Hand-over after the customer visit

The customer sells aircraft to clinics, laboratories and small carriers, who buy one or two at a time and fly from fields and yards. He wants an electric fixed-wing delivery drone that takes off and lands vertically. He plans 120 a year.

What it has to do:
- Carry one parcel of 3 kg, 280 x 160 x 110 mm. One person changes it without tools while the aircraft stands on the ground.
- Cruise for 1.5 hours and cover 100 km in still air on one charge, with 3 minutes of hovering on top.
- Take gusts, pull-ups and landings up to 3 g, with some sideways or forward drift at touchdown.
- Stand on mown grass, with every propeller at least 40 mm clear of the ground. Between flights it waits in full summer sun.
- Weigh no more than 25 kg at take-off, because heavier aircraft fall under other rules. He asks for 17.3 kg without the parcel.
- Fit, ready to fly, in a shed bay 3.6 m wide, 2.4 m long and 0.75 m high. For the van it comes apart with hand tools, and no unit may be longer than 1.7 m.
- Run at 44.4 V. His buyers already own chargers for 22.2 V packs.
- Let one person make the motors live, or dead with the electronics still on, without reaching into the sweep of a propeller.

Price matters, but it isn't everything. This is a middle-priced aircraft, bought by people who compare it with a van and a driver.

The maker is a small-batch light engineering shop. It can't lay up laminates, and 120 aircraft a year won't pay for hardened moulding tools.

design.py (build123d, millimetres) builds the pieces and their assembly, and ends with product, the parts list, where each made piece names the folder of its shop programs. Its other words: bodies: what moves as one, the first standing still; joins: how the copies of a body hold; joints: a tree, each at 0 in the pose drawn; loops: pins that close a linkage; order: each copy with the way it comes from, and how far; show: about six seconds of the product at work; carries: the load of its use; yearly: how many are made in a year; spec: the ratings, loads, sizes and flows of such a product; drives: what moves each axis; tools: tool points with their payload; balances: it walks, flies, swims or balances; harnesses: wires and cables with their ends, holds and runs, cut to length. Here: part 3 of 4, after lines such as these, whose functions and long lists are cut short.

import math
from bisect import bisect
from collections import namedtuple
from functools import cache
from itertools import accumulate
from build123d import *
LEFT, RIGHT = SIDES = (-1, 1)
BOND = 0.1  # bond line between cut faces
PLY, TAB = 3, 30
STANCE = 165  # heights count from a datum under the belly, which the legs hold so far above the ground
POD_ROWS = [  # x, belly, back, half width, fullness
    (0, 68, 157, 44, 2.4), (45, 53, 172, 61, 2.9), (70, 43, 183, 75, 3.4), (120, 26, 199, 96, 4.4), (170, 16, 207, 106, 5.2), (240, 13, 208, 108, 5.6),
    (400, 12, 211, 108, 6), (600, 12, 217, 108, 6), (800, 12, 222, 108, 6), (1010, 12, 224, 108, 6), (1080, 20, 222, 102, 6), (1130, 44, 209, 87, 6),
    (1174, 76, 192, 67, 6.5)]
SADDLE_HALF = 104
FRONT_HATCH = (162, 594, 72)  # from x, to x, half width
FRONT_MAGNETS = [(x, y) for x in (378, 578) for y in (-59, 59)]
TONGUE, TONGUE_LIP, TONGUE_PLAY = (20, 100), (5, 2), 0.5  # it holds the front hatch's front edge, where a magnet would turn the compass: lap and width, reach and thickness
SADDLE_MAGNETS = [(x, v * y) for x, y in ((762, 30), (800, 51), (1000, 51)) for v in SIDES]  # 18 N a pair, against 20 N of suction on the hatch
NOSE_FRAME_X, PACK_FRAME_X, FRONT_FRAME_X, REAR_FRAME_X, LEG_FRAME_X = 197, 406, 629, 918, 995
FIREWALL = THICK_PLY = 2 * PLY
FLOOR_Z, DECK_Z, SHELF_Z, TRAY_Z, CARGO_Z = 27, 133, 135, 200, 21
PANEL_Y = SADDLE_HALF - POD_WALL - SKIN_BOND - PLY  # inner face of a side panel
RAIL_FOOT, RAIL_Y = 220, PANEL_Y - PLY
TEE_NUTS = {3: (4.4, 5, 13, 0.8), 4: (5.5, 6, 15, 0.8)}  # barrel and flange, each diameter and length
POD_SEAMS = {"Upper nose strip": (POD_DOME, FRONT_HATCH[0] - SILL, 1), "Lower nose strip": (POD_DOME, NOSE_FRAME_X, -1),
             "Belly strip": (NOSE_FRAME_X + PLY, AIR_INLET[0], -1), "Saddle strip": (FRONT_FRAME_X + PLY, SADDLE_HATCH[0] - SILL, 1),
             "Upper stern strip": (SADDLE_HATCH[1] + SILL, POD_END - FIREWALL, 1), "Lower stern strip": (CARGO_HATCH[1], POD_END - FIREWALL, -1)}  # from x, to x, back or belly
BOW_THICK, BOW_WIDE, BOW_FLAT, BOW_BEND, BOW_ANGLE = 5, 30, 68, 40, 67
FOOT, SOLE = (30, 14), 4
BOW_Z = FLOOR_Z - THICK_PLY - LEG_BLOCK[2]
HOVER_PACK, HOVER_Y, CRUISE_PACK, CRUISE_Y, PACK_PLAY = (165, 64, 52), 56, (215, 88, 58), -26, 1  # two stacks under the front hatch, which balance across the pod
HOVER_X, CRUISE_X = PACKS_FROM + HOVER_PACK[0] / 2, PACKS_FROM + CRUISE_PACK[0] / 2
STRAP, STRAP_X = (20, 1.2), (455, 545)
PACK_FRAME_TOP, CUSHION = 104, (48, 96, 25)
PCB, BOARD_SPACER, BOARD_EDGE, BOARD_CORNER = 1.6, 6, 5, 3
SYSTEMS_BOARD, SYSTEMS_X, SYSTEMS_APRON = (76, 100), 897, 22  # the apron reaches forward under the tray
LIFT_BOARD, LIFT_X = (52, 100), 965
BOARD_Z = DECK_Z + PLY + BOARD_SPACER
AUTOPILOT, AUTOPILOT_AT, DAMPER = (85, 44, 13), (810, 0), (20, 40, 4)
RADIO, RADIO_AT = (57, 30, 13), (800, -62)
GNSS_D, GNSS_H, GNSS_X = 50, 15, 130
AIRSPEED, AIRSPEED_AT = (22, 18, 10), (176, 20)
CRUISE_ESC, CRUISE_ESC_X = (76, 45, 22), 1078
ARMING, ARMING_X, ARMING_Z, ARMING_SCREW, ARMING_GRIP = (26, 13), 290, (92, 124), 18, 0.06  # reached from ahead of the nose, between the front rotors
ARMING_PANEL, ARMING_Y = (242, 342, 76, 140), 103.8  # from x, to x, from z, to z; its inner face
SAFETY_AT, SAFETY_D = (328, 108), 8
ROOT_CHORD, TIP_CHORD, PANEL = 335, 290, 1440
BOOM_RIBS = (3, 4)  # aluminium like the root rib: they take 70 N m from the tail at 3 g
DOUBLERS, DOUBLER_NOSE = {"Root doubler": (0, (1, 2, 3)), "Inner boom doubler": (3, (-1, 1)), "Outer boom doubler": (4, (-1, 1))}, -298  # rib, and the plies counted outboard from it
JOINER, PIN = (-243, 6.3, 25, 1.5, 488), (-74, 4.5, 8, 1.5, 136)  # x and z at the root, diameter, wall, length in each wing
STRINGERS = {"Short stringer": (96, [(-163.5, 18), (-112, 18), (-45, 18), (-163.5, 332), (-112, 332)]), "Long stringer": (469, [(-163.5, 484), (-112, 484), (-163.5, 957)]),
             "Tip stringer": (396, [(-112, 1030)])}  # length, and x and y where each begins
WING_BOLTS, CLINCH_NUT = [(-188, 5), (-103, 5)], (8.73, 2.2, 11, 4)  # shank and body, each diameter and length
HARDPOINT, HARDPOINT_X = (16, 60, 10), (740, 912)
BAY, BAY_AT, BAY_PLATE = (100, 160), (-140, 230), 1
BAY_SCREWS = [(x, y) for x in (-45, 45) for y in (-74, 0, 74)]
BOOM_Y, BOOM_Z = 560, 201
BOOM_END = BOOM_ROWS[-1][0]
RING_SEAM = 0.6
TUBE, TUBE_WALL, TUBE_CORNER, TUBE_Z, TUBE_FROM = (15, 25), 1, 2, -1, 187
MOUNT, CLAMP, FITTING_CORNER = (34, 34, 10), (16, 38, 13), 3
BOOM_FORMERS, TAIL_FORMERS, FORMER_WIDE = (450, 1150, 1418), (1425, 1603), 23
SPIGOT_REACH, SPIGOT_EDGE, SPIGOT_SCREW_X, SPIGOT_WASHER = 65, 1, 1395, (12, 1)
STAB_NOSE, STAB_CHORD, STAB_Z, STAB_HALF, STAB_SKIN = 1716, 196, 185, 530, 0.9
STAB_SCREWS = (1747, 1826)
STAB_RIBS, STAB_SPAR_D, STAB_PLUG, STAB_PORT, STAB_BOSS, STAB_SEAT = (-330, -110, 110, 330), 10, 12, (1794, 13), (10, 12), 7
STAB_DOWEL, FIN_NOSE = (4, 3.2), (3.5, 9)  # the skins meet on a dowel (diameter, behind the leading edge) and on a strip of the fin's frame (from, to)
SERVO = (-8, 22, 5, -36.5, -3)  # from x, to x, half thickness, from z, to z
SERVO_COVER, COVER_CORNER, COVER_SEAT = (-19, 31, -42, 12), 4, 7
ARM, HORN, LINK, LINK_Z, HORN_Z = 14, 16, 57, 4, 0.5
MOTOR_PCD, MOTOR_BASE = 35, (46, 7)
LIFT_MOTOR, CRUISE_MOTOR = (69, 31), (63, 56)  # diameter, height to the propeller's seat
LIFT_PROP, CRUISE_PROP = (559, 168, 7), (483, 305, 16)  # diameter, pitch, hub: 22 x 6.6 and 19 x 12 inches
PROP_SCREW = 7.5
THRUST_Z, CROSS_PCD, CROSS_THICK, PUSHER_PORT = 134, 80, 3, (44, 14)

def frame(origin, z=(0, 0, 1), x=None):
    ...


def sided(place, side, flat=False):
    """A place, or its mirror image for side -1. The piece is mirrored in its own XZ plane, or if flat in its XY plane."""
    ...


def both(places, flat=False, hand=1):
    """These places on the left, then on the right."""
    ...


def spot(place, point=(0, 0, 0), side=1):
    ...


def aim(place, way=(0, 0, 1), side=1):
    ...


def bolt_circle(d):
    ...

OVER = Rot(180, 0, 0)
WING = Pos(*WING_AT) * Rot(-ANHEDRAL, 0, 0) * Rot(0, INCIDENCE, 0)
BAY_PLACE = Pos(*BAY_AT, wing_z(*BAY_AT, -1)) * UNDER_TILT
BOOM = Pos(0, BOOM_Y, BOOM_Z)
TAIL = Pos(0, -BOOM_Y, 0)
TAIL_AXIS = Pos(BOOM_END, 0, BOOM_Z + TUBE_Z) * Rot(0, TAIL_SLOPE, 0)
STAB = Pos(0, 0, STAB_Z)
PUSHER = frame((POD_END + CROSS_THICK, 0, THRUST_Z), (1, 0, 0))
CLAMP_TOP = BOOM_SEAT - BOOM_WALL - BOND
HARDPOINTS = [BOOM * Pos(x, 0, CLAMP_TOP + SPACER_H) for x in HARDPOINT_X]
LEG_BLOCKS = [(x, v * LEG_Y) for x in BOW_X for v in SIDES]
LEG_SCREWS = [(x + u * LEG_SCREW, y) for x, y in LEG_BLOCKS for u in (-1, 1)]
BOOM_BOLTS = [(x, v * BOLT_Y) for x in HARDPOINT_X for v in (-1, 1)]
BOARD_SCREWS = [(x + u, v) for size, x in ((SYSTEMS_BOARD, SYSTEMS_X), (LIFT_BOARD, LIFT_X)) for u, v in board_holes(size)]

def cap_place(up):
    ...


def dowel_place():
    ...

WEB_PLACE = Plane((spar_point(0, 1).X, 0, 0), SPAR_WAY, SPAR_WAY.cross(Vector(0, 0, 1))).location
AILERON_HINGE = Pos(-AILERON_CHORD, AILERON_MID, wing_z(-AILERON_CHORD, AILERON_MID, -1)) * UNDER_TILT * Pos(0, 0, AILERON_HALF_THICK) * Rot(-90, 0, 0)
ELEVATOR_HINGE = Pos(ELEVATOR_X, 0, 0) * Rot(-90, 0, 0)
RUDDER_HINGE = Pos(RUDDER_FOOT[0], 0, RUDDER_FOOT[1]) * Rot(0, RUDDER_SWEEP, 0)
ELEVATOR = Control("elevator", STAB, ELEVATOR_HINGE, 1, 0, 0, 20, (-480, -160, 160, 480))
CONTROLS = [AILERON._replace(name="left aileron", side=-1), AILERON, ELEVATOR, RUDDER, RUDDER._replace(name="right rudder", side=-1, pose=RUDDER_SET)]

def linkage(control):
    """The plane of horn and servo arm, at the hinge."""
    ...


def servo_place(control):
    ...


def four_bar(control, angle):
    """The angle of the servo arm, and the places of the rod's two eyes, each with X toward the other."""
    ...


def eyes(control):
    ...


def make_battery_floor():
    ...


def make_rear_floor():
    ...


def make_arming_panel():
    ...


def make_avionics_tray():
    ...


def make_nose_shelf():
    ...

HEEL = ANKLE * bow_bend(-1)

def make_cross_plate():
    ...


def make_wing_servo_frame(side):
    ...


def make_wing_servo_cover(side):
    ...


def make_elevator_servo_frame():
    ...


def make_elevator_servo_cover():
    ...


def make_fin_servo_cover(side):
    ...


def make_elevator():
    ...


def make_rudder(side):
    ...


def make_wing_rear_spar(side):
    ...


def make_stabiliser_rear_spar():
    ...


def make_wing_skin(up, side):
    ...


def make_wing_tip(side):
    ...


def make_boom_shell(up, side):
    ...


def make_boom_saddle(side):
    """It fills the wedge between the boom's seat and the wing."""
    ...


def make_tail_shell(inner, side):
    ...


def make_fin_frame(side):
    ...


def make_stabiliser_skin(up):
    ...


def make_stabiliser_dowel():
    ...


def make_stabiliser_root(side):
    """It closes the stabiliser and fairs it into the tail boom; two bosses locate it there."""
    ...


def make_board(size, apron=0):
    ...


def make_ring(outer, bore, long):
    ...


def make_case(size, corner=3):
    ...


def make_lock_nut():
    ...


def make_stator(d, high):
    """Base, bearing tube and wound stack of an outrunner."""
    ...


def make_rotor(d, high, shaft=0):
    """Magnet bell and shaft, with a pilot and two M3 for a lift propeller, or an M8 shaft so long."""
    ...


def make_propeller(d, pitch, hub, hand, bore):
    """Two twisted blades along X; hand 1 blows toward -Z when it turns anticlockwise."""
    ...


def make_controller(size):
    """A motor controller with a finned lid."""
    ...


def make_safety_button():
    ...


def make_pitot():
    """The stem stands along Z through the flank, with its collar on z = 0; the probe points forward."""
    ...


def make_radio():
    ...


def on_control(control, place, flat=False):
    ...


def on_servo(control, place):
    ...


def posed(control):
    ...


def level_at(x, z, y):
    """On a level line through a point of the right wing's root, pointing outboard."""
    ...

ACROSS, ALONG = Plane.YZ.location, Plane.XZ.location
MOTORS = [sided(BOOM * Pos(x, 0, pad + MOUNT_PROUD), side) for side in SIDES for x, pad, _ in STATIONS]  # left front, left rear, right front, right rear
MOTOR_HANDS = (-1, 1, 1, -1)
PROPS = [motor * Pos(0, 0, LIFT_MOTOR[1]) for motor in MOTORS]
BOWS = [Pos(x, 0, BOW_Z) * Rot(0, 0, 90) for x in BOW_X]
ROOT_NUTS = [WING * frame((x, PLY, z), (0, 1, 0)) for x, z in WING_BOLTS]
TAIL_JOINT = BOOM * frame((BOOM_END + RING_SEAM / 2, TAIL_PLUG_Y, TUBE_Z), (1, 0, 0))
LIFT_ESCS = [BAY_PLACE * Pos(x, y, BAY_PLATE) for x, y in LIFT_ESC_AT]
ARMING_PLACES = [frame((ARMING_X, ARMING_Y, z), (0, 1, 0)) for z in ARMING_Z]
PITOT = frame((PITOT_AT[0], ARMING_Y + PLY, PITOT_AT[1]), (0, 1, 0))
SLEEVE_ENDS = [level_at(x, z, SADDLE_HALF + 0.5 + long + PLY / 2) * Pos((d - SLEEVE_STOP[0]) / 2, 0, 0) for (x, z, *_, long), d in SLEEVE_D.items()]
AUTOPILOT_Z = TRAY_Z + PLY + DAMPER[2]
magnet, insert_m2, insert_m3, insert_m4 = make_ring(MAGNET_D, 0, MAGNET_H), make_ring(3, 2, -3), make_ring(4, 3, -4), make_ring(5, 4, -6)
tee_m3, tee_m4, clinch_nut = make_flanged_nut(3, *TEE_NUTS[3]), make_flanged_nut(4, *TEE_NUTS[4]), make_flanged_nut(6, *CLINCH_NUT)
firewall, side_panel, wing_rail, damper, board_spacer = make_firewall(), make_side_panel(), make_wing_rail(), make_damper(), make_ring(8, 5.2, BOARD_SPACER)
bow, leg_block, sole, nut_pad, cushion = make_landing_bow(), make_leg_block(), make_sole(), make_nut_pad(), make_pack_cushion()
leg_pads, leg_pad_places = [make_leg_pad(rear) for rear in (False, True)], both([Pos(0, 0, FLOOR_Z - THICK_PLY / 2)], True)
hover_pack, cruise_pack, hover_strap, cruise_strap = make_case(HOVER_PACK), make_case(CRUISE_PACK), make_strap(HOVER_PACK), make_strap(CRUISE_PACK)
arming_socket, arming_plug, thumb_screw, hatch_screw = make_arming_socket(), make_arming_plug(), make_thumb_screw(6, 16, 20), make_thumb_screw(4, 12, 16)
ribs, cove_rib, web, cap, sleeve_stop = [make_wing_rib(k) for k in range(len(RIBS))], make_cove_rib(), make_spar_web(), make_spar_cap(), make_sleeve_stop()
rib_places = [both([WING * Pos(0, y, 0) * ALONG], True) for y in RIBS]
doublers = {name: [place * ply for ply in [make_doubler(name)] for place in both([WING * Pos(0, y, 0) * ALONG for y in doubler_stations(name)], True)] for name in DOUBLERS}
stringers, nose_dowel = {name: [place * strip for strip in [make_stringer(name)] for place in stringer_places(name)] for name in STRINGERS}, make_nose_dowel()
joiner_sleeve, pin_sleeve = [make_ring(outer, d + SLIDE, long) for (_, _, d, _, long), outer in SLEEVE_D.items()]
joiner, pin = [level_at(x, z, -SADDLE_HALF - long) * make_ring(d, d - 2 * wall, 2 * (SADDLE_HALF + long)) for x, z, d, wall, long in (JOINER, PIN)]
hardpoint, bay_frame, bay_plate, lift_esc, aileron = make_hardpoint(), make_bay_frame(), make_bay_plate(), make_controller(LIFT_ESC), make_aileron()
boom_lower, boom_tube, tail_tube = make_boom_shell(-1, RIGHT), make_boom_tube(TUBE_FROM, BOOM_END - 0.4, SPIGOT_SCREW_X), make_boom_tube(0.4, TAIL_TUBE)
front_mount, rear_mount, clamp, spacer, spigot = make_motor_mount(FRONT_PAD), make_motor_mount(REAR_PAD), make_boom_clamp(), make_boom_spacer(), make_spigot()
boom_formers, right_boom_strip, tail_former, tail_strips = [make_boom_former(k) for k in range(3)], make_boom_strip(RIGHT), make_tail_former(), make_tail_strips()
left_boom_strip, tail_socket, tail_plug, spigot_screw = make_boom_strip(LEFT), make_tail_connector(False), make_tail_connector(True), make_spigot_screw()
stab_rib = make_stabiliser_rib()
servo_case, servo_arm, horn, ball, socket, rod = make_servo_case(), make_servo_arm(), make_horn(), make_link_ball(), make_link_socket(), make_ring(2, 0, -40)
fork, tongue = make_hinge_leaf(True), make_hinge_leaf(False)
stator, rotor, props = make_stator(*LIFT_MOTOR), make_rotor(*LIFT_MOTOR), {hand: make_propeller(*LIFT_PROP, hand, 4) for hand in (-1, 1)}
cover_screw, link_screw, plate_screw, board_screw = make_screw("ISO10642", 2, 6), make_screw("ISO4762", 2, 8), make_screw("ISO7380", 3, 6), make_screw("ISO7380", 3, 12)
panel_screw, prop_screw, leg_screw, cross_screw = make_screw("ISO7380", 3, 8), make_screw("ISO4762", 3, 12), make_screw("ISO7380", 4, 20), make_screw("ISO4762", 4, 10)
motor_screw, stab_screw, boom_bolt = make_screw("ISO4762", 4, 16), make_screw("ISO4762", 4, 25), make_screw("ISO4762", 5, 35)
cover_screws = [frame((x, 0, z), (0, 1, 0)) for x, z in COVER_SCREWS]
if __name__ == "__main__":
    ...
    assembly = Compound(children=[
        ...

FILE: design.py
        Pos(0, 0, FLOOR_Z + PLY / 2) * make_battery_floor(),  # Battery floor-1
        Pos(0, 0, FLOOR_Z + PLY / 2) * make_rear_floor(),  # Rear floor-1
        Pos(0, 0, TRAY_Z + PLY / 2) * make_avionics_tray(),  # Avionics tray-1
        Pos(0, 0, SHELF_Z + PLY / 2) * make_nose_shelf(),  # Nose shelf-1
        *[Pos(0, side * (PANEL_Y + PLY / 2), 0) * ALONG * side_panel for side in SIDES],  # Side panel
        *[Pos(0, side * (RAIL_Y + PLY / 2), 0) * ALONG * wing_rail for side in SIDES],  # Wing rail
        Pos(0, ARMING_Y + PLY / 2, 0) * ALONG * make_arming_panel(),  # Arming panel-1
        *[Pos(FRONT_FRAME_X - k * CUSHION[2], HOVER_Y, FLOOR_Z + PLY + HOVER_PACK[2]) * ACROSS * cushion for k in (0.5, 1.5)],  # Pack cushion
        *[place * leg_pads[0] for place in leg_pad_places],  # Front leg pad
        *[place * leg_pads[1] for place in leg_pad_places],  # Rear leg pad
        *[Pos(x, y, FLOOR_Z) * tee_m4 for x, y in LEG_SCREWS],  # Leg nut
        *[Pos(x, y, BOW_Z) * leg_block for x, y in LEG_BLOCKS],  # Leg block
        *[place * bow for place in BOWS],  # Landing bow
        *[place * Rot(0, 0, turn) * HEEL * Pos(FOOT[0] / 2, 0, -(BOW_THICK + SOLE) / 2) * sole for place in BOWS for turn in (0, 180)],  # Sole
        *[Pos(x, y, BOW_Z - BOW_THICK) * OVER * leg_screw for x, y in LEG_SCREWS],  # Leg screw

        *[Pos(HOVER_X, HOVER_Y, FLOOR_Z + PLY + k * HOVER_PACK[2]) * hover_pack for k in range(2)],  # Hover battery
        *[Pos(CRUISE_X, CRUISE_Y, FLOOR_Z + PLY + k * CRUISE_PACK[2]) * cruise_pack for k in range(2)],  # Cruise battery
        *[Pos(x, HOVER_Y, FLOOR_Z + PLY) * hover_strap for x in STRAP_X],  # Hover strap
        *[Pos(x, CRUISE_Y, FLOOR_Z + PLY) * cruise_strap for x in STRAP_X],  # Cruise strap
        Pos(SYSTEMS_X, 0, BOARD_Z) * make_board(SYSTEMS_BOARD, SYSTEMS_APRON),  # Systems board-1
        Pos(LIFT_X, 0, BOARD_Z) * make_board(LIFT_BOARD),  # Lift board-1
        *[Pos(x, y, DECK_Z + PLY) * board_spacer for x, y in BOARD_SCREWS],  # Board spacer
        *[Pos(x, y, BOARD_Z + PCB) * board_screw for x, y in BOARD_SCREWS],  # Board screw
        *[Pos(x, y, DECK_Z) * OVER * tee_m3 for x, y in BOARD_SCREWS],  # Deck nut
        *[Pos(AUTOPILOT_AT[0] + way * 30, 0, TRAY_Z + PLY + DAMPER[2] / 2) * damper for way in (-1, 1)],  # Damper
        Pos(*AUTOPILOT_AT, AUTOPILOT_Z) * make_case(AUTOPILOT),  # Autopilot-1
        Pos(*RADIO_AT, TRAY_Z + PLY) * make_radio(),  # Radio-1
        Pos(GNSS_X, 0, SHELF_Z + PLY) * make_ring(GNSS_D, 0, GNSS_H),  # Satellite receiver-1
        Pos(*AIRSPEED_AT, SHELF_Z + PLY) * make_case(AIRSPEED),  # Airspeed sensor-1
        PITOT * make_pitot(),  # Pitot probe-1
        *[place * arming_socket for place in ARMING_PLACES],  # Arming socket
        *[place * arming_plug for place in ARMING_PLACES],  # Arming plug
        *[place * Pos(way * ARMING_SCREW, 0, PLY) * panel_screw for place in ARMING_PLACES for way in (-1, 1)],  # Panel screw
        frame((SAFETY_AT[0], ARMING_Y + PLY, SAFETY_AT[1]), (0, 1, 0)) * make_safety_button(),  # Safety button-1

        Pos(CRUISE_ESC_X, 0, DECK_Z + PLY) * make_controller(CRUISE_ESC),  # Cruise controller-1
        PUSHER * Pos(0, 0, -CROSS_THICK / 2) * make_cross_plate(),  # Cross plate-1
        PUSHER * make_stator(*CRUISE_MOTOR),  # Cruise stator-1
        PUSHER * make_rotor(*CRUISE_MOTOR, 30),  # Cruise rotor-1
        PUSHER * Pos(0, 0, CRUISE_MOTOR[1]) * make_propeller(*CRUISE_PROP, -1, 8.1),  # Pusher propeller-1
        PUSHER * Pos(0, 0, CRUISE_MOTOR[1] + CRUISE_PROP[2]) * make_ring(24, 8.4, 2),  # Propeller washer-1
        PUSHER * Pos(0, 0, CRUISE_MOTOR[1] + CRUISE_PROP[2] + 2) * make_lock_nut(),  # Propeller nut-1
        *[PUSHER * Pos(u, v, -CROSS_THICK) * OVER * cross_screw for u, v in bolt_circle(MOTOR_PCD)],  # Cruise motor screw
        *[PUSHER * Pos(u, v, 0) * cross_screw for u, v in bolt_circle(CROSS_PCD)],  # Firewall screw
        *[PUSHER * Pos(u, v, -CROSS_THICK - FIREWALL) * OVER * tee_m4 for u, v in bolt_circle(CROSS_PCD)],  # Firewall nut

        joiner,  # Wing joiner-1
        pin,  # Incidence pin-1
        sided(WING, LEFT) * make_wing_skin(1, LEFT),  # Left upper wing skin-1
        sided(WING, LEFT) * make_wing_skin(-1, LEFT),  # Left lower wing skin-1
        WING * make_wing_skin(1, RIGHT),  # Right upper wing skin-1
        WING * make_wing_skin(-1, RIGHT),  # Right lower wing skin-1
        sided(WING * Pos(0, PANEL + BOND, 0), LEFT) * make_wing_tip(LEFT),  # Left wing tip-1
        WING * Pos(0, PANEL + BOND, 0) * make_wing_tip(RIGHT),  # Right wing tip-1
        *[place * ribs[0] for place in rib_places[0]],  # Wing rib A
        *[place * ribs[1] for place in rib_places[1]],  # Wing rib B
        *[place * ribs[2] for place in rib_places[2]],  # Wing rib C
        *[place * ribs[3] for place in rib_places[3]],  # Wing rib D
        *[place * ribs[4] for place in rib_places[4]],  # Wing rib E
        *[place * ribs[5] for place in rib_places[5]],  # Wing rib F
        *[place * ribs[6] for place in rib_places[6]],  # Wing rib G
        *[place * ribs[7] for place in rib_places[7]],  # Wing rib H
        *[place * ribs[8] for place in rib_places[8]],  # Wing rib J
        *[place * cove_rib for place in rib_places[5]],  # Cove rib
        *doublers["Root doubler"],  # Root doubler
        *doublers["Inner boom doubler"],  # Inner boom doubler
        *doublers["Outer boom doubler"],  # Outer boom doubler
        *stringers["Short stringer"],  # Short stringer
        *stringers["Long stringer"],  # Long stringer
        *stringers["Tip stringer"],  # Tip stringer
        *[place * nose_dowel for place in both([WING * dowel_place()])],  # Nose dowel
        *[place * web for place in both([WING * WEB_PLACE], True)],  # Spar web
        *[place * cap for place in both([WING * cap_place(up) for up in (-1, 1)])],  # Spar cap
        on_control(CONTROLS[0], AILERON_HINGE) * make_wing_rear_spar(LEFT),  # Left rear spar-1
        on_control(CONTROLS[1], AILERON_HINGE) * make_wing_rear_spar(RIGHT),  # Right rear spar-1
        *[place * joiner_sleeve for place in both([level_at(*JOINER[:2], SADDLE_HALF + 0.5)])],  # Joiner sleeve
        *[place * pin_sleeve for place in both([level_at(*PIN[:2], SADDLE_HALF + 0.5)])],  # Pin sleeve
        *[place * sleeve_stop for place in both(SLEEVE_ENDS)],  # Sleeve stop
        *[place * clinch_nut for place in both(ROOT_NUTS)],  # Root nut
        *[place * thumb_screw for place in both([nut * Pos(0, 0, RAIL_Y - BOND / 2 - nut.position.Y) * OVER for nut in ROOT_NUTS])],  # Root screw
        *[place * hardpoint for place in both(HARDPOINTS)],  # Hardpoint
        *[place * bay_frame for place in both([WING * BAY_PLACE])],  # Bay frame
        *[place * bay_plate for place in both([WING * BAY_PLACE * Pos(0, 0, BAY_PLATE / 2)])],  # Bay plate
        *[place * insert_m3 for place in both([WING * BAY_PLACE * Pos(x, y, BAY_PLATE) * OVER for x, y in BAY_SCREWS])],  # Bay insert
        *[place * plate_screw for place in both([WING * BAY_PLACE * Pos(x, y, 0) * OVER for x, y in BAY_SCREWS])],  # Bay screw
        *[place * lift_esc for place in both([WING * esc for esc in LIFT_ESCS])],  # Lift controller

        sided(BOOM, LEFT) * make_boom_shell(1, LEFT),  # Left upper boom shell-1
        BOOM * make_boom_shell(1, RIGHT),  # Right upper boom shell-1
        *[place * boom_lower for place in both([BOOM])],  # Lower boom shell
        *[place * left_boom_strip for place in both([BOOM])],  # Left boom strip
        *[place * right_boom_strip for place in both([BOOM])],  # Right boom strip
        sided(BOOM, LEFT) * make_boom_saddle(LEFT),  # Left boom saddle-1
        BOOM * make_boom_saddle(RIGHT),  # Right boom saddle-1
        *[place * boom_tube for place in both([BOOM * Pos(0, 0, TUBE_Z)])],  # Boom tube
        *[place * boom_formers[0] for place in both([BOOM * Pos(BOOM_FORMERS[0], 0, 0) * ACROSS], True)],  # Boom former A
        *[place * boom_formers[1] for place in both([BOOM * Pos(BOOM_FORMERS[1], 0, 0) * ACROSS], True)],  # Boom former B
        *[place * boom_formers[2] for place in both([BOOM * Pos(BOOM_FORMERS[2], 0, 0) * ACROSS], True)],  # Boom former C
        *[place * front_mount for place in MOTORS[::2]],  # Front motor mount
        *[place * rear_mount for place in MOTORS[1::2]],  # Rear motor mount
        *[place * clamp for place in both([BOOM * Pos(x, 0, CLAMP_TOP) for x in HARDPOINT_X])],  # Boom block
        *[place * spacer for place in both([BOOM * Pos(x, y, CLAMP_TOP) for x, y in BOOM_BOLTS])],  # Boom spacer
        *[place * boom_bolt for place in both([BOOM * Pos(x, y, CLAMP_TOP - CLAMP[2]) * OVER for x, y in BOOM_BOLTS])],  # Boom bolt
        *[place * stator for place in MOTORS],  # Lift stator
        *[place * rotor for place in MOTORS],  # Lift rotor
        *[place * props[1] for place, hand in zip(PROPS, MOTOR_HANDS) if hand > 0],  # Anticlockwise propeller
        *[place * props[-1] for place, hand in zip(PROPS, MOTOR_HANDS) if hand < 0],  # Clockwise propeller
        *[place * Pos(way * PROP_SCREW, 0, LIFT_PROP[2]) * prop_screw for place in PROPS for way in (-1, 1)],  # Propeller screw
        *[place * Pos(u, v, -MOUNT[2]) * OVER * motor_screw for place in MOTORS for u, v in bolt_circle(MOTOR_PCD)],  # Lift motor screw

        *[place * spigot for place in both([BOOM * Pos(BOOM_END, 0, TUBE_Z) * ALONG], True)],  # Spigot
        *[place * spigot_screw for place in both([BOOM * Pos(SPIGOT_SCREW_X, 0, TUBE_Z - TUBE[1] / 2) * OVER])],  # Spigot screw
        *[place * tail_tube for place in both([TAIL * TAIL_AXIS], hand=LEFT)],  # Tail tube
        *[place * tail_former for place in both([Pos(TAIL_FORMERS[0], BOOM_Y, 0) * ACROSS], True)],  # Tail former A
        *[place * tail_socket for place in both([TAIL_JOINT * Pos(0, 0, -RING_SEAM / 2)])],  # Tail socket
        *[place * tail_plug for place in both([TAIL_JOINT])],  # Tail plug
        *[place * tail_strips for place in both([TAIL], hand=LEFT)],  # Tail former B
        TAIL * make_tail_shell(True, LEFT),  # Left inner tail shell-1
        TAIL * make_tail_shell(False, LEFT),  # Left outer tail shell-1
        TAIL * make_fin_frame(LEFT),  # Left fin frame-1
        sided(TAIL, -1) * make_tail_shell(True, RIGHT),  # Right inner tail shell-1
        sided(TAIL, -1) * make_tail_shell(False, RIGHT),  # Right outer tail shell-1
        sided(TAIL, -1) * make_fin_frame(RIGHT),  # Right fin frame-1
        STAB * make_stabiliser_skin(1),  # Upper stabiliser skin-1
        STAB * make_stabiliser_skin(-1),  # Lower stabiliser skin-1
        *[STAB * Pos(0, y, 0) * ALONG * stab_rib for y in STAB_RIBS],  # Stabiliser rib
        STAB * frame((STAB_NOSE + STAB_DOWEL[1], 0, 0), (0, 1, 0)) * make_stabiliser_dowel(),  # Stabiliser dowel-1
        STAB * make_stabiliser_root(LEFT),  # Left stabiliser root-1
        STAB * make_stabiliser_root(RIGHT),  # Right stabiliser root-1
        *[place * insert_m4 for place in both([STAB * frame((x, BOOM_Y - STAB_BOSS[1], 0), (0, 1, 0)) for x in STAB_SCREWS])],  # Root insert
        *[place * stab_screw for place in both([STAB * frame((x, BOOM_Y + STAB_SEAT, 0), (0, 1, 0)) for x in STAB_SCREWS])],  # Stabiliser screw
        STAB * frame((STAB_SCREWS[0], -STAB_HALF - 6, 0), (0, 1, 0)) * make_ring(STAB_SPAR_D, STAB_SPAR_D - 2, 2 * STAB_HALF + 12),  # Stabiliser spar-1
        STAB * ELEVATOR_HINGE * make_stabiliser_rear_spar(),  # Stabiliser rear spar-1

        *[on_control(c, c.hinge * posed(c), True) * aileron for c in CONTROLS[:2]],  # Aileron
        on_control(ELEVATOR, ELEVATOR_HINGE * posed(ELEVATOR)) * make_elevator(),  # Elevator-1
        on_control(CONTROLS[3], RUDDER_HINGE * posed(CONTROLS[3])) * make_rudder(LEFT),  # Left rudder-1
        on_control(CONTROLS[4], RUDDER_HINGE * posed(CONTROLS[4])) * make_rudder(RIGHT),  # Right rudder-1
        on_servo(CONTROLS[0], Pos()) * make_wing_servo_frame(LEFT),  # Left wing tub-1
        on_servo(CONTROLS[1], Pos()) * make_wing_servo_frame(RIGHT),  # Right wing tub-1
        on_servo(ELEVATOR, Pos()) * make_elevator_servo_frame(),  # Stabiliser tub-1
        on_servo(CONTROLS[0], Pos()) * make_wing_servo_cover(LEFT),  # Left wing cover-1
        on_servo(CONTROLS[1], Pos()) * make_wing_servo_cover(RIGHT),  # Right wing cover-1
        on_servo(ELEVATOR, Pos()) * make_elevator_servo_cover(),  # Stabiliser cover-1
        on_servo(CONTROLS[3], Pos()) * make_fin_servo_cover(LEFT),  # Left fin cover-1
        on_servo(CONTROLS[4], Pos()) * make_fin_servo_cover(RIGHT),  # Right fin cover-1
        *[on_servo(c, place * Pos(0, 0, SERVO[2])) * insert_m2 for c in CONTROLS for place in cover_screws],  # Cover insert
        *[on_servo(c, place * Pos(0, 0, COVER_SEAT)) * cover_screw for c in CONTROLS for place in cover_screws],  # Cover screw
        *[on_servo(c, Pos()) * servo_case for c in CONTROLS],  # Servo case
        *[on_servo(c, Rot(0, 0, four_bar(c, c.pose)[0])) * servo_arm for c in CONTROLS],  # Servo arm
        *[on_control(c, linkage(c) * posed(c) * Pos(0, 0, HORN_Z), True) * horn for c in CONTROLS],  # Horn
        *[sided(eye, c.side) * ball for c in CONTROLS for eye in eyes(c)],  # Link ball
        *[sided(eye, c.side) * socket for c in CONTROLS for eye in eyes(c)],  # Link socket
        *[sided(eye * Pos(0, 0, 2), c.side) * link_screw for c in CONTROLS for eye in eyes(c)],  # Link screw
        *[sided(eyes(c)[0] * frame((LINK / 2 + 20, 0, 0), (1, 0, 0)), c.side) * rod for c in CONTROLS],  # Pushrod
        *[on_control(c, c.hinge * Pos(0, 0, z)) * fork for c in CONTROLS for z in c.stations],  # Hinge fork
        *[on_control(c, c.hinge * Pos(0, 0, z) * posed(c)) * tongue for c in CONTROLS for z in c.stations],  # Hinge tongue
    ]).move(Pos(0, 0, STANCE))


# Pieces

PAINT = "#c3cfdd paint"  # sprayed on the bonded units, not on single pieces
NAME = {LEFT: "Left", RIGHT: "Right"}
RIB_NAMES = [f"Wing rib {letter}" for letter in "ABCDEFGHJ"]
METAL_RIBS = [RIB_NAMES[k] for k in (0, *BOOM_RIBS)]
PLY_RIBS = [name for name in RIB_NAMES if name not in METAL_RIBS]


def pairs(*names):
    return [f"{NAME[side]} {name}" for name in names for side in SIDES]


def made(names, material, finish):
    return {name: {"folder": name.lower().replace(" ", "_"), "material": material, "finish": finish} for name in names}


def bought(what, grams, material, finish, **more):
    return {"bought": what, "grams": grams, "material": material, "finish": finish, **more}


def thread(d, start, end, male=False):
    return {"male": male, "d": d, "pitch": {2: 0.4, 3: 0.5, 4: 0.7, 6: 1, 8: 1.25}[d], "from": list(start), "to": list(end)}


def carbon(what, grams):
    return bought(f"carbon fibre {what}", grams, "carbon fibre", "black plastic")


def tee_nut(d, grams):
    return bought(f"pronged T-nut M{d}", grams, "steel", "zinc steel", threads=[thread(d, (0, 0, -TEE_NUTS[d][1]), (0, 0, TEE_NUTS[d][3]))])


LIFT_UNIT = "brushless outrunner motor 6215 210 KV 44.4 V 2200 W"
CRUISE_UNIT = "brushless outrunner motor 6354 190 KV 44.4 V 2400 W with Hall index sensor"
SERVO_UNIT = "thin wing servo 10 mm 7.4 V 1.05 N m with aluminium arm"
LINK_UNIT = "ball link M2 with self-locking nylon shank"
BASE_THREADS = [thread(4, (u, v, 0), (u, v, MOTOR_BASE[1])) for u, v in bolt_circle(MOTOR_PCD)]

pieces = {
    **made([*pairs("pod shell", "upper wing skin", "lower wing skin", "upper boom shell", "inner tail shell", "outer tail shell"), "Lower boom shell", "Front hatch", "Saddle hatch",
            "Upper stabiliser skin", "Lower stabiliser skin"], "ABS", PAINT),
    **made(pairs("boom strip"), "ABS", "light grey plastic"),
    **made([*pairs("wing tip", "boom saddle", "wing cover", "fin cover", "stabiliser root"), "Cargo hatch", "Stabiliser cover"], "PA12", PAINT),
    **made([*pairs("fin frame", "wing tub"), "Stabiliser tub", "Fore sill", "Aft sill", "Saddle sill", "Bay frame", "Tail former B", *POD_SEAMS], "PA12", "grey plastic"),
    **made(["Deck", "Nose frame", "Front frame", "Rear frame", "Battery floor", "Rear floor", "Avionics tray", "Nose shelf", "Side panel", "Wing rail", *PLY_RIBS, "Spar web", "Sleeve stop",
            "Pack frame", "Leg frame", "Nut pad", "Arming panel", *DOUBLERS, "Boom former A", "Boom former B", "Stabiliser rib"], "plywood", "plywood"),
    **made(["Firewall", "Cove rib"], "plywood", PAINT),
    **made(["Nose dowel", "Stabiliser dowel", *STRINGERS], "spruce", "spruce"),
    **made([*pairs("rear spar"), "Stabiliser rear spar"], "spruce", PAINT),
    **made(["Aileron", "Elevator", *pairs("rudder")], "cedar", PAINT),
    **made(["Hardpoint", "Front motor mount", "Rear motor mount", "Boom block", "Boom spacer", "Cross plate", "Bay plate", "Leg block", "Boom former C", "Tail former A", *METAL_RIBS],
           "aluminium 6061-T6", "aluminium"),
    **made(["Horn"], "aluminium 6061-T6", PAINT),
    **made(["Spigot"], "aluminium 7075-T6", "aluminium"),
    **made(["Landing bow"], "aluminium 7075-T6", PAINT),
    **made(["Sole"], "rubber EPDM", "light grey plastic"),
    **made(["Pack cushion", "Damper"], "foam", "light grey plastic"),
    **made(["Systems board", "Lift board"], "FR4", "green plastic"),
    **made(["Front leg pad", "Rear leg pad"], "plywood", "plywood"),
    **made(["Hatch tongue"], "PA12", "grey plastic"),
    "Spar cap": carbon("pultruded strip 15 x 2 x 1426", 66),
    "Wing joiner": carbon("roll-wrapped tube 25 x 1.5 x 1184", 202),
    "Incidence pin": carbon("tube 8 x 1.5 x 480", 23),
    "Joiner sleeve": carbon("telescoping torque tube 29 x 2 x 488, wound at 45 degrees", 125),
    "Pin sleeve": carbon("telescoping tube 10 x 1 x 136", 6),
    "Boom tube": carbon("roll-wrapped rectangular tube 15 x 25 x 1, 1234 long", 145),
    "Tail tube": carbon("roll-wrapped rectangular tube 15 x 25 x 1, 290 long", 34),
    "Stabiliser spar": carbon("tube 10 x 1 x 1072", 47),
    "Hover battery": bought("lithium polymer pack 6S 22.2 V 8 Ah 25C with balance lead, protection and thermistor", 1150, "lithium cells", "#2b2f36 plastic"),
    "Cruise battery": bought("lithium-ion pack 6S 22.2 V 28 Ah with balance lead, protection and thermistor", 2610, "lithium cells", "#2d5fa8 plastic"),
    "Hover strap": bought("hook-and-loop strap 20 x 450", 9, "fabric", "black plastic"),

    "Cruise strap": bought("hook-and-loop strap 20 x 500", 10, "fabric", "black plastic"),
    "Autopilot": bought("autopilot 5 V 2.5 W with gyros, accelerometers and barometer, Pixhawk ports", 60, "aluminium", "#30343a paint"),
    "Radio": bought("control and telemetry radio 900 MHz 5 V 1 W with whip aerial", 32, "aluminium", "#30343a paint"),
    "Satellite receiver": bought("GNSS receiver with compass 5 V 0.5 W", 32, "ABS", "black plastic"),
    "Airspeed sensor": bought("differential pressure sensor module MS4525DO 5 V", 5, "ABS", "black plastic"),
    "Pitot probe": bought("L-shaped pitot-static probe 4 mm", 8, "aluminium", "aluminium"),
    "Arming socket": bought("QS8 two-pole panel socket 110 A with brass M3 nuts", 16, "PA6", "black plastic", threads=[thread(3, (u * ARMING_SCREW, 0, 0), (u * ARMING_SCREW, 0, -4)) for u in (-1, 1)]),
    "Arming plug": bought("QS8 anti-spark arming loop plug 110 A", 20, "PA6", "#c0281e plastic"),
    "Safety button": bought("panel push button 8 mm 24 V 0.1 A", 3, "PA6", "#c0281e plastic"),
    "Lift controller": bought("opto-isolated brushless speed controller 12S 80 A with current limit", 75, "aluminium", "#30343a paint"),
    "Cruise controller": bought("opto-isolated brushless speed controller 12S 120 A with propeller parking", 125, "aluminium", "#30343a paint"),
    "Lift stator": bought(LIFT_UNIT, 205, "aluminium", "copper", threads=BASE_THREADS),
    "Lift rotor": bought(LIFT_UNIT, 105, "aluminium", "aluminium", threads=[thread(3, (u * PROP_SCREW, 0, LIFT_MOTOR[1]), (u * PROP_SCREW, 0, LIFT_MOTOR[1] - 6)) for u in (-1, 1)]),
    "Cruise stator": bought(CRUISE_UNIT, 350, "aluminium", "copper", threads=BASE_THREADS),
    "Cruise rotor": bought(CRUISE_UNIT, 190, "steel", "aluminium", threads=[thread(8, (0, 0, CRUISE_MOTOR[1] + 14), (0, 0, CRUISE_MOTOR[1] + 30), True)]),
    "Anticlockwise propeller": bought("carbon propeller 22 x 6.6 CCW", 45, "carbon fibre", "#aab4c0 paint"),
    "Clockwise propeller": bought("carbon propeller 22 x 6.6 CW", 45, "carbon fibre", "#aab4c0 paint"),
    "Pusher propeller": bought("wooden pusher propeller 19 x 12", 60, "beech", "#aab4c0 paint"),
    "Servo case": bought(SERVO_UNIT, 26, "aluminium", "#30343a paint"),
    "Servo arm": bought(SERVO_UNIT, 2, "aluminium", "aluminium", threads=[thread(2, (ARM, 0, 2), (ARM, 0, -1))]),
    "Link ball": bought(LINK_UNIT, 0.4, "brass", "brass"),
    "Link socket": bought(LINK_UNIT, 0.4, "PA6", "light grey plastic", threads=[thread(2, (16, 0, 0), (7, 0, 0))]),
    "Hinge fork": bought("pinned point hinge 3 mm", 0.15, "PA6", "white plastic"),
    "Hinge tongue": bought("pinned point hinge 3 mm", 0.1, "PA6", "white plastic"),
    "Root screw": bought("knurled thumb screw M6x16 with nylon locking patch", 9, "steel", "black plastic", threads=[thread(6, (0, 0, 0), (0, 0, -16), True)]),
    "Cargo screw": bought("knurled thumb screw M4x12 with nylon locking patch", 4, "steel", "black plastic", threads=[thread(4, (0, 0, 0), (0, 0, -12), True)]),
    "Spigot screw": bought("socket screw M4x20 with captive 12 mm washer and nylon locking patch", 3.5, "steel", "zinc steel", threads=[thread(4, (0, 0, 0), (0, 0, SPIGOT_WASHER[1] - 20), True)]),
    "Root nut": bought("self-clinching nut M6", 2.7, "steel", "zinc steel", threads=[thread(6, (0, 0, -CLINCH_NUT[1]), (0, 0, CLINCH_NUT[3]))]),
    "Tail socket": bought("blind-mate panel socket Micro-Fit BMI 2x3 5 A", 2, "PA6", "black plastic"),
    "Tail plug": bought("blind-mate panel plug Micro-Fit BMI 2x3 5 A", 2, "PA6", "black plastic"),
    "Board spacer": bought("nylon spacer 8 x 5.2 x 6", 0.2, "PA6", "white plastic"),
    "Propeller washer": bought("large washer 8.4 x 24 x 2", 6, "steel", "zinc steel"),
    "Deck nut": tee_nut(3, 1), "Floor nut": tee_nut(4, 1.5), "Leg nut": tee_nut(4, 1.5), "Firewall nut": tee_nut(4, 1.5),
    **{name: {"bought": what} for name, what in {
        "Hatch magnet": "MAGNET 10x3", "Sill magnet": "MAGNET 10x3", "Cover insert": "INSERT M2x3", "Bay insert": "INSERT M3x4",
        "Root insert": "INSERT M4x6", "Pushrod": "ROD M2x40", "Propeller nut": "ISO7040 M8", "Cover screw": "ISO10642 M2x6", "Link screw": "ISO4762 M2x8",
        "Bay screw": "ISO7380 M3x6", "Panel screw": "ISO7380 M3x8", "Board screw": "ISO7380 M3x12", "Propeller screw": "ISO4762 M3x12", "Leg screw": "ISO7380 M4x20",
        "Cruise motor screw": "ISO4762 M4x10", "Firewall screw": "ISO4762 M4x10", "Lift motor screw": "ISO4762 M4x16", "Boom bolt": "ISO4762 M5x35"}.items()},
    "Stabiliser screw": {"bought": "ISO4762 M4x25", "finish": "blackened steel"},
}


# Joins, joints and order of assembly, built up unit by unit
# Glue is epoxy in the structure. Servos and avionics sit on double-sided tape, controllers on thermal tape, and the safety button has its own nut
# Pressed inserts are knurled and melted in, and an arming plug is gripped by its sprung contacts
# Every screw in a metal thread has thread locker, except the root, spigot and cargo screws that are undone in the field and have a locking patch

joins, joints, loops, drives, bodies = [], [], [], [], {"airframe": []}
X, Y, Z = [1, 0, 0], [0, 1, 0], [0, 0, 1]
FRONT_PAIRS, SADDLE_PAIRS = (len(FRONT_MAGNETS), 0), (len(SADDLE_MAGNETS), len(FRONT_MAGNETS))  # of magnets: how many, and how many before them


def back(way):
    return [-v for v in way]


def some(name, count, first=0):
    return [f"{name}-{first + k + 1}" for k in range(count)]


def of_side(name, side, count=1):
    return some(name, count, count * (side > 0))


def put(copies, way=None, travel=60, to=(), how="glue", **more):
    """A step of the order; each copy is joined to those named in to."""
    copies = [copies] if isinstance(copies, str) else copies
    joins.extend([copy, other, how] for copy in copies for other in to)
    return {"put": copies, **({"from": way, "travel": travel} if way else {}), **more}


def unit(name, steps, *way, **more):
    """Built aside, then put in as one."""
    return [{"group": name, "steps": steps}, put(f"@{name}", *way, **more)]


def control_steps(k, surface, spar, tub, cover, skins=()):
    """Hinges a surface to its spar, closes the skins if they are still open, and fits servo, cover and rod."""
    c = CONTROLS[k]
    fixed, side = c.carrier * linkage(c), c.side
    turned, first = fixed * posed(c), sum(len(other.stations) for other in CONTROLS[:k])
    forks, tongues = some("Hinge fork", len(c.stations), first), some("Hinge tongue", len(c.stations), first)
    case, arm, horn, rod = [f"{name}-{k + 1}" for name in ("Servo case", "Servo arm", "Horn", "Pushrod")]
    balls, sockets, screws = [some(name, 2, 2 * k) for name in ("Link ball", "Link socket", "Link screw")]
    out, axis, along = aim(fixed, Y, side), aim(fixed, Z, side), aim(eyes(c)[0], X, side)
    turn = [side * v for v in axis]
    bodies.update({c.name: [surface, horn, balls[1], screws[1], *tongues], f"{c.name} arm": [arm, balls[0], screws[0]], f"{c.name} rod": [rod, *sockets]})
    joints.extend([
        {"name": c.name, "type": "hinge", "on": "airframe", "moves": c.name, "at": spot(c.carrier * c.hinge, (0, 0, c.stations[1]), side), "axis": turn, "range": [-c.throw - c.pose, c.throw - c.pose]},
        {"name": f"{c.name} servo", "type": "hinge", "on": "airframe", "moves": f"{c.name} arm", "at": spot(c.carrier * servo_place(c), side=side), "axis": turn},
        {"name": f"{c.name} link", "type": "hinge", "on": f"{c.name} arm", "moves": f"{c.name} rod", "at": spot(eyes(c)[0], side=side), "axis": turn}])
    joins.extend([[fork, spar, "glue"] for fork in forks] + [[tongue, surface, "glue"] for tongue in tongues] + [[case, tub, "glue"]])
    joins.extend([rod, socket, "glue"] for socket in sockets)  # a drop that locks the thread once the surface is trimmed
    loops.append({"between": [f"{c.name} rod", c.name], "at": spot(eyes(c)[1], side=side), "axis": turn})
    drives.append({"joint": c.name, "by": [case, arm], "rated": 0.6, "peak": 1.2, "speed": 350})
    return [
        *[put([fork, tongue], aim(fixed, X, side), 80) for fork, tongue in zip(forks, tongues)],
        put(surface, aim(turned, X, side), 90), *skins,
        put(horn, aim(turned, Y, side), 30, [surface]),
        put(some("Cover insert", 4, 4 * k), out, 20, [tub], "press"),
        *unit(f"{c.name} drive", [put([case, arm]), put([balls[0], sockets[0]], axis, 20), put(screws[0], axis, 20)], out, 40),
        put(cover, out, 30), put(some("Cover screw", 4, 4 * k), out, 20), put(rod, path=[[15 * v for v in along], [30 * v for v in out]]),
        put([balls[1], sockets[1]], path=[[10 * v for v in along], [30 * v for v in out]]), put(screws[1], axis, 15)]


def pod_steps():
    shells, (left_panel, right_panel) = ["Left pod shell-1", "Right pod shell-1"], some("Side panel", 2)
    held, floors = ["Deck-1", "Front frame-1", "Rear frame-1", "Leg frame-1"], ["Battery floor-1", "Rear floor-1"]
    frames = ["Nose frame-1", "Pack frame-1", "Front frame-1", "Leg frame-1", *floors, "Firewall-2"]
    sills = {"Aft sill-1": FRONT_PAIRS, "Saddle sill-1": SADDLE_PAIRS}
    pads = [*some("Front leg pad", 2), *some("Rear leg pad", 2)]
    steps = [
        put("Deck-1"), put(some("Deck nut", 8), back(Z), 10, ["Deck-1"]), put("Rear frame-1", back(Z), 20, ["Deck-1"]), put("Rear floor-1", X, 300, ["Rear frame-1"]),
        put("Front frame-1", back(X), 20, ["Deck-1"]), put("Battery floor-1", back(X), 20, ["Front frame-1"]), put("Nose frame-1", back(X), 20, ["Battery floor-1"]),
        put("Nose shelf-1", back(X), 20, ["Nose frame-1"])]
    for k, (floor, cross_frame) in enumerate(zip(floors, ("Pack frame-1", "Leg frame-1"))):
        steps += [put(cross_frame, Z, 20, [floor]), put(f"Nut pad-{k + 1}", back(Z), 20, [floor]), put(some("Floor nut", 2, 2 * k), Z, 20, [f"Nut pad-{k + 1}"])]
    for k, pad in enumerate(pads):
        steps += unit(f"leg pad {k + 1}", [put(pad, to=[floors[k // 2]]), put(some("Leg nut", 2, 2 * k), Z, 20, [pad])], back(Z), 20)
    steps += [
        put("Pack cushion-1", back(X), 30, ["Front frame-1"]), put("Pack cushion-2", back(X), 30, ["Pack cushion-1"]),
        *unit("firewall", [put("Firewall-1", to=["Deck-1"]), put("Firewall-2", X, 10, ["Firewall-1", "Deck-1"]), put(some("Firewall nut", 4), back(X), 10, ["Firewall-1"])], X, 20),
        *unit("right panel", [put(right_panel, to=held), put("Wing rail-2", back(Y), 20, [right_panel])], Y, 40), put(shells[1], Y, 130, [right_panel, *frames]),
        *unit("arming panel", [put("Arming panel-1", to=shells[1:]), put(some("Arming socket", 2), back(Y), 20), put(some("Panel screw", 4), Y, 20),
                               put("Safety button-1", Y, 30, ["Arming panel-1"])], back(Y), 220),
        *[put(sill, back(Y), 200, shells) for sill in ("Fore sill-1", *sills)], *[put(f"{strip}-1", back(Y), 130, shells) for strip in POD_SEAMS], put("Avionics tray-1", back(Y), 220, [right_panel]),
        *unit("left panel", [put(left_panel, to=[*held, "Avionics tray-1"]), put("Wing rail-1", Y, 20, [left_panel])], back(Y), 20),
        put(shells[0], back(Y), 130, [shells[1], left_panel, *frames]), *[put(some("Sill magnet", *which), Z, 30, [sill]) for sill, which in sills.items()]]
    for k, bow in enumerate(some("Landing bow", 2)):
        steps += [*[put(f"Leg block-{n + 1}", back(Z), 30, [pads[n]]) for n in (2 * k, 2 * k + 1)], put(bow, back(Z), 30), put(some("Leg screw", 4, 4 * k), back(Z), 30),
                  put(some("Sole", 2, 2 * k), back(Z), 10, [bow])]
    return steps


def avionics_steps():
    into_nose = [[0, 0, 12], [110, 0, 0], [0, 0, 120]]
    bodies["pusher"] = ["Cruise rotor-1", "Pusher propeller-1", "Propeller washer-1", "Propeller nut-1"]
    joints.append({"name": "pusher", "type": "hinge", "on": "airframe", "moves": "pusher", "at": spot(PUSHER, (0, 0, 20)), "axis": X})
    drives.append({"joint": "pusher", "by": ["Cruise stator-1", "Cruise rotor-1"], "rated": 1.5, "peak": 2.5, "speed": 42000})
    return [
        put("Pitot probe-1", Y, 30, ["Arming panel-1"]), put("Satellite receiver-1", to=["Nose shelf-1"], path=into_nose), put("Airspeed sensor-1", to=["Nose shelf-1"], path=into_nose),
        put("Cruise controller-1", to=["Deck-1"], path=[[0, 0, 5], [-140, 0, 0], [0, 0, 160]]), put("Radio-1", to=["Avionics tray-1"], path=[[0, 0, 5], [0, 55, 0], [90, 0, 0], [0, 0, 90]]),
        put(some("Board spacer", 8), path=[[0, 0, 160]]), put("Systems board-1", path=[[0, 0, 6], [SYSTEMS_APRON + 4, 0, 0], [0, 0, 160]]),
        put("Lift board-1", Z, 160), put(some("Board screw", 8), Z, 160),
        put(some("Damper", 2), Z, 90, ["Avionics tray-1"]), put("Autopilot-1", Z, 90, some("Damper", 2)),
        *unit("pusher motor", [put(["Cruise stator-1", "Cruise rotor-1"]), put("Cross plate-1", back(X), 20), put(some("Cruise motor screw", 4), back(X), 20)], X, 30),
        put(some("Firewall screw", 4), X, 100)]


def wing_steps(side):
    def mine(name, count=1):
        return of_side(name, side, count)

    lower, upper, tip, rear_spar, tub, cover = [f"{NAME[side]} {name}-1" for name in ("lower wing skin", "upper wing skin", "wing tip", "rear spar", "wing tub", "wing cover")]
    up, below, outboard = aim(WING, Z, side), aim(WING * BAY_PLACE, back(Z), side), [0, side, 0]
    ribs, caps, web = [mine(name)[0] for name in RIB_NAMES], mine("Spar cap", 2), mine("Spar web")
    hubs, dowel = {ribs[k]: mine(name, len(plies)) for name, (k, plies) in DOUBLERS.items()}, mine("Nose dowel")
    stringers = [copy for name, (_, starts) in STRINGERS.items() for copy in mine(name, len(starts))]
    return [
        put(lower), put([caps[0], tub, *mine("Bay frame"), *stringers], up, 60, [lower]), put(web, up, 60, caps[:1]),
        *unit(f"{NAME[side].lower()} root rib", [put(ribs[0], to=[lower, *web]), put(mine("Root nut", 2), aim(WING, Y, side), 10, ribs[:1], "press")], up, 60),
        put(ribs[1:5], up, 60, [lower, *web]), *[put(ply, up, 60, [under if rib == ribs[0] else rib]) for rib, plies in hubs.items() for ply, under in zip(plies, [rib, *plies])],
        put(mine("Hardpoint", 2), to=ribs[3:5], path=[[0, side * 70, 0], [0, 0, 60]]), put(ribs[5:], up, 60, [lower, *web]), put(rear_spar, back(below), 60, [lower, *ribs[2:]]),
        put(dowel, up, 60, [lower]), put(mine("Cove rib"), up, 60, [lower]), put(caps[1], up, 60, [*web, *ribs[1:]]),
        put(mine("Joiner sleeve"), back(outboard), JOINER[4] + 20, ribs[:5] + sum(hubs.values(), [])),
        put(mine("Pin sleeve"), back(outboard), 160, ribs[:2]), *[put(stop, up, 60, mine(sleeve)) for stop, sleeve in zip(mine("Sleeve stop", 2), ("Joiner sleeve", "Pin sleeve"))],
        put(upper, up, 60, [lower, caps[1], rear_spar, *dowel, *ribs, *mine("Cove rib")]), put(tip, aim(WING, Y, side), 30, [lower, upper]),
        put(mine("Bay insert", 6), below, 20, mine("Bay frame"), "press"),
        *control_steps(side > 0, mine("Aileron")[0], rear_spar, tub, cover)]


def boom_steps(side):
    tube, lower, upper = of_side("Boom tube", side), of_side("Lower boom shell", side), f"{NAME[side]} upper boom shell-1"
    formers = [of_side(f"Boom former {letter}", side)[0] for letter in "ABC"]
    fittings = [*of_side("Front motor mount", side), *of_side("Boom block", side, 2), *of_side("Rear motor mount", side)]
    strips = [of_side(name, side)[0] for name in pairs("boom strip")]
    saddle = f"{NAME[side]} boom saddle-1"
    return [
        put(tube), put(fittings[1], back(X), 580, tube), put(formers[0], back(X), 280, tube), put(fittings[0], back(X), 50, tube),
        put(fittings[2], X, 530, tube), put(formers[1], X, 290, tube), put(fittings[3], X, 100, tube), put(formers[2], X, 30, tube), put(of_side("Tail socket", side), X, 30, formers[2:]),
        put(upper, Z, 60, formers + fittings), put(saddle, Z, 30, [upper]), put(of_side("Boom spacer", side, 4), Z, 30, [saddle]),
        *[put([stator, rotor], Z, 30) for stator, rotor in zip(of_side("Lift stator", side, 2), of_side("Lift rotor", side, 2))], put(of_side("Lift motor screw", side, 8), back(Z), 60),
        put(strips, back(Z), 40, [upper]), put(lower, back(Z), 60, [upper, *formers, *strips])]


def fin_steps(side):
    inner, outer, fin, rudder, cover = [f"{NAME[side]} {name}-1" for name in ("inner tail shell", "outer tail shell", "fin frame", "rudder", "fin cover")]
    tube, aft = of_side("Tail tube", side), aim(TAIL_AXIS, X)
    formers = [*of_side("Tail former A", side), *of_side("Tail former B", side)]
    return [
        put(tube), put(formers[0], back(aft), 50, tube), put(of_side("Tail plug", side), back(X), 30, formers[:1]), put(formers[1], aft, 300, tube),
        put(of_side("Spigot", side), back(aft), 90, tube), put(fin, aft, 60, tube),
        *control_steps(3 + (side > 0), rudder, fin, fin, cover, [put(outer, [0, side, 0], 50, [fin, *formers]), put(inner, [0, -side, 0], 50, [outer, fin, *formers])])]


def tail_steps():
    spar, rear_spar, lower, ribs = ["Stabiliser spar-1"], "Stabiliser rear spar-1", "Lower stabiliser skin-1", some("Stabiliser rib", 4)
    roots, dowel = [f"{name}-1" for name in pairs("stabiliser root")], "Stabiliser dowel-1"
    steps = [put(spar), put(ribs[:2], back(Y), 450, spar), put(ribs[2:], Y, 450, spar)]
    for side, root in zip(SIDES, roots):
        steps += [put(root, [0, side, 0], 40, spar), put(of_side("Root insert", side, 2), [0, side, 0], 20, [root], "press")]
    steps += [put(rear_spar, X, 30, ribs + roots), put(lower, back(Z), 30, [rear_spar, *ribs, *roots]), put([dowel, "Stabiliser tub-1"], Z, 30, [lower]),
              put("Upper stabiliser skin-1", Z, 30, [lower, rear_spar, dowel, *ribs, *roots]), *control_steps(2, "Elevator-1", rear_spar, "Stabiliser tub-1", "Stabiliser cover-1")]
    for side in SIDES:
        steps += [*unit(f"{NAME[side].lower()} fin", fin_steps(side), [0, side, 0], 60), put(of_side("Stabiliser screw", side, 2), [0, side, 0], 50)]
    return steps


ROTORS = ["left front rotor", "left rear rotor", "right front rotor", "right rear rotor"]
LIFT_PROPS = ["Clockwise propeller-1", "Anticlockwise propeller-1", "Anticlockwise propeller-2", "Clockwise propeller-2"]
for k, (name, motor) in enumerate(zip(ROTORS, MOTORS)):
    bodies[name] = [f"Lift rotor-{k + 1}", LIFT_PROPS[k], *some("Propeller screw", 2, 2 * k)]
    joints.append({"name": name, "type": "hinge", "on": "airframe", "moves": name, "at": spot(motor, (0, 0, 12)), "axis": Z})
    drives.append({"joint": name, "by": [f"Lift stator-{k + 1}", f"Lift rotor-{k + 1}"], "rated": 1.5, "peak": 2.8, "speed": 39000})

order = [*pod_steps(), *avionics_steps(), put(["Wing joiner-1", "Incidence pin-1"], Y, 730)]
for side in SIDES:
    name, below = NAME[side].lower(), aim(WING * BAY_PLACE, back(Z), side)
    order += [
        *unit(f"{name} wing", wing_steps(side), [0, side, 0], JOINER[4] + 20),
        put(of_side("Root screw", side, 2), path=[[0, -side * 80, 0], [0, 0, 70]]),
        *unit(f"{name} boom", boom_steps(side), back(Z), 60), put(of_side("Boom bolt", side, 4), back(Z), 80),
        *unit(f"{name} bay", [put(of_side("Bay plate", side)), put(of_side("Lift controller", side, 2), back(below), 30, of_side("Bay plate", side))], below, 40),
        put(of_side("Bay screw", side, 6), below, 20)]
order += [
    *unit("tail", tail_steps(), X, 90), put(some("Spigot screw", 2), back(Z), 50),
    *[put(f"Hover battery-{k + 1}", path=[[0, -HOVER_Y, 0], [0, 0, 200]]) for k in range(2)],
    put(some("Hover strap", 2), to=some("Hover battery", 2), how="tie", in_place="tied"),
    *[put(f"Cruise battery-{k + 1}", path=[[0, 0, 108 - k * CRUISE_PACK[2]], [-70, -CRUISE_Y, 0], [0, 0, 100]]) for k in range(2)],
    put(some("Cruise strap", 2), to=some("Cruise battery", 2), how="tie", in_place="tied"),
    put("Cargo hatch-1", back(Z), 50), put(some("Cargo screw", 4), back(Z), 30)]
joins += [[strap, "Battery floor-1", "glue"] for name in ("Hover strap", "Cruise strap") for strap in some(name, 2)]
# The front hatch is swung about its front edge until its magnets are out of their cups, and drawn aft off the sill
hooked_in = {"turn": {"at": [FRONT_HATCH[0], 0, POD_ROWS[4][2]], "axis": back(Y), "angle": 1.5}, "path": [[TONGUE_LIP[0] + 1, 0, 0.6], [0, 0, 40]]}
for hatch, hooks, which, way in (("Front hatch-1", ["Hatch tongue-1"], FRONT_PAIRS, hooked_in), ("Saddle hatch-1", [], SADDLE_PAIRS, {"way": Z, "travel": 40})):
    joins += [[a, b, "magnet"] for a, b in zip(some("Hatch magnet", *which), some("Sill magnet", *which))]
    order += unit(hatch[:-2].lower(), [put(hatch), put([*hooks, *some("Hatch magnet", *which)], back(Z), 30, [hatch])], **way)
order += [put(LIFT_PROPS, Z, 30), put(some("Propeller screw", 8), Z, 30), put("Pusher propeller-1", X, 50), put("Propeller washer-1", X, 30), put("Propeller nut-1", X, 30),
          *[put(plug, Y, 30, [socket], "press") for plug, socket in zip(some("Arming plug", 2), some("Arming socket", 2))]]


# Wiring
# HOVER   44.4 V, 84 A in the hover, 200 A for seconds: two hover packs in series through the lower arming plug > shunts on the lift board > lift controllers (Lift feed) > lift motors (Phases)
#         No fuse stands before a lift motor, as three rotors cannot hover. The autopilot measures this current and holds it to 200 A, and each controller limits its own to 50 A
# CRUISE  44.4 V, 16 A in the cruise, held to 48 A in the transition: two cruise packs in series > shunt and 70 A 75 V fuse on the systems board > upper arming plug > cruise controller (Pusher feed) > pusher motor
# +7V4    two rails of 5 A, left and right, from CRUISE behind a 3 A fuse: five servos, each behind a 2 A fuse of its own (Wing signals, Tail signals, Elevator lead)
# +5V     3 A twice, from CRUISE and from HOVER, each behind a 1 A fuse of its own: the autopilot's two power ports (Autopilot power, Standby power), of which it takes the live one,
#         and through it radio, satellite receiver, airspeed sensor and safety button
# The arming plugs cut all five motors, and the safety button holds the autopilot's outputs off. No motor has a brake or an encoder; the pusher has an index sensor (Pusher index).

VOLTS, HOVER_AMPS, CRUISE_AMPS = 44.4, 21, 16
HOVER_PHASE_AMPS, CRUISE_PHASE_AMPS = 28, 18
LIFT_SOCKETS = {"J3": (-11, -9), "J4": (11, -9), "J5": (-11, 5), "J6": (11, 5)}
POWER_PINS = ["+5V", "+5V", "CRUISE_I", "CRUISE_V", "GND", "GND"]  # Pixhawk POWER
STANDBY_PINS = ["+5V", "+5V", "HOVER_I", "HOVER_V", "GND", "GND"]
MAIN_PINS = [None, "MOTOR1", "MOTOR2", "MOTOR3", "MOTOR4", "MOTOR5", None, None, None, "GND"]  # Pixhawk PWM OUT
AUX_PINS = [None, "SERVO1", "SERVO2", "SERVO3", "SERVO4", "SERVO5", None, None, None, "GND"]


def wing_pins(side):
    """A wing's socket: front and rear lift controller, then the servos of aileron, rudder and, on the left, elevator."""
    motors, servos = ((1, 2), (1, 4, 3)) if side == LEFT else ((3, 4), (2, 5))
    pins = [net for n in motors for net in (f"MOTOR{n}", "GND")] + [net for n in servos for net in (f"SERVO{n}", f"+7V4_{n}", "GND")]
    return pins + [None] * (14 - len(pins))


def end(on, by, at, out, row=Y, **more):
    return {"on": on, "by": by, "at": list(at), "out": out, "row": row, **more}


def on_systems(ref, **more):
    return {"board": "Systems board-1", "ref": ref, "keyed": "labelled", **more}


def on_lift(ref, **more):
    return {"board": "Lift board-1", "ref": ref, **more}


def port(pins, x, y):
    return end("Autopilot-1", f"JST GH {pins}", (AUTOPILOT_AT[0] + x, y, AUTOPILOT_Z + AUTOPILOT[2]), Z, keyed="labelled")


def hold(at, along, tie=None, tape=None):
    return {"at": list(at), "along": along, **({"tie": tie} if tie else {"by": "tape", "on": tape} if tape else {})}


def row_of(name, points, along, **by):
    """Holds in a row, and the way through them with 4 % of slack."""
    holds = {f"{name}{k + 1}": hold(point, along, **by) for k, point in enumerate(points)}
    lengths = [round(1.04 * math.dist(a, b)) for a, b in zip(points, points[1:])]
    return holds, [item for pair in zip(holds, [*lengths, 0]) for item in pair][:-1]


def colour(net):
    return "black" if net == "GND" else "red" if net[0] == "+" else "white"


def straight(nets, a="a", b="b", size="AWG28"):
    """Wires from each pin of one plug to the same pin of another."""
    return [[net, f"{a}.{k + 1}", f"{b}.{k + 1}", f"{size} {colour(net)}", 0.4 if colour(net) != "white" else 0.01] for k, net in enumerate(nets) if net]


def jumper(name, after, a, b, way, wires, holds=None, cover=None):
    """A harness of one run."""
    run = ["a", *way, "b"]
    return {"name": name, "after": after, "ends": {"a": a, "b": b}, "holds": holds or {}, "runs": [{"via": run, "cover": cover} if cover else run], "wires": wires}


def phases(size, amps):
    return [[net, f"a.{k + 1}", f"b.{k + 1}", f"{size} silicone {shade}", amps] for k, (net, shade) in enumerate(zip("UVW", ("yellow", "blue", "orange")))]


def arming_end(k):
    return end(f"Arming socket-{k + 1}", "solder", spot(ARMING_PLACES[k], (0, 0, PLY - 20)), back(Y), X, pitch=12)  # under the open front hatch
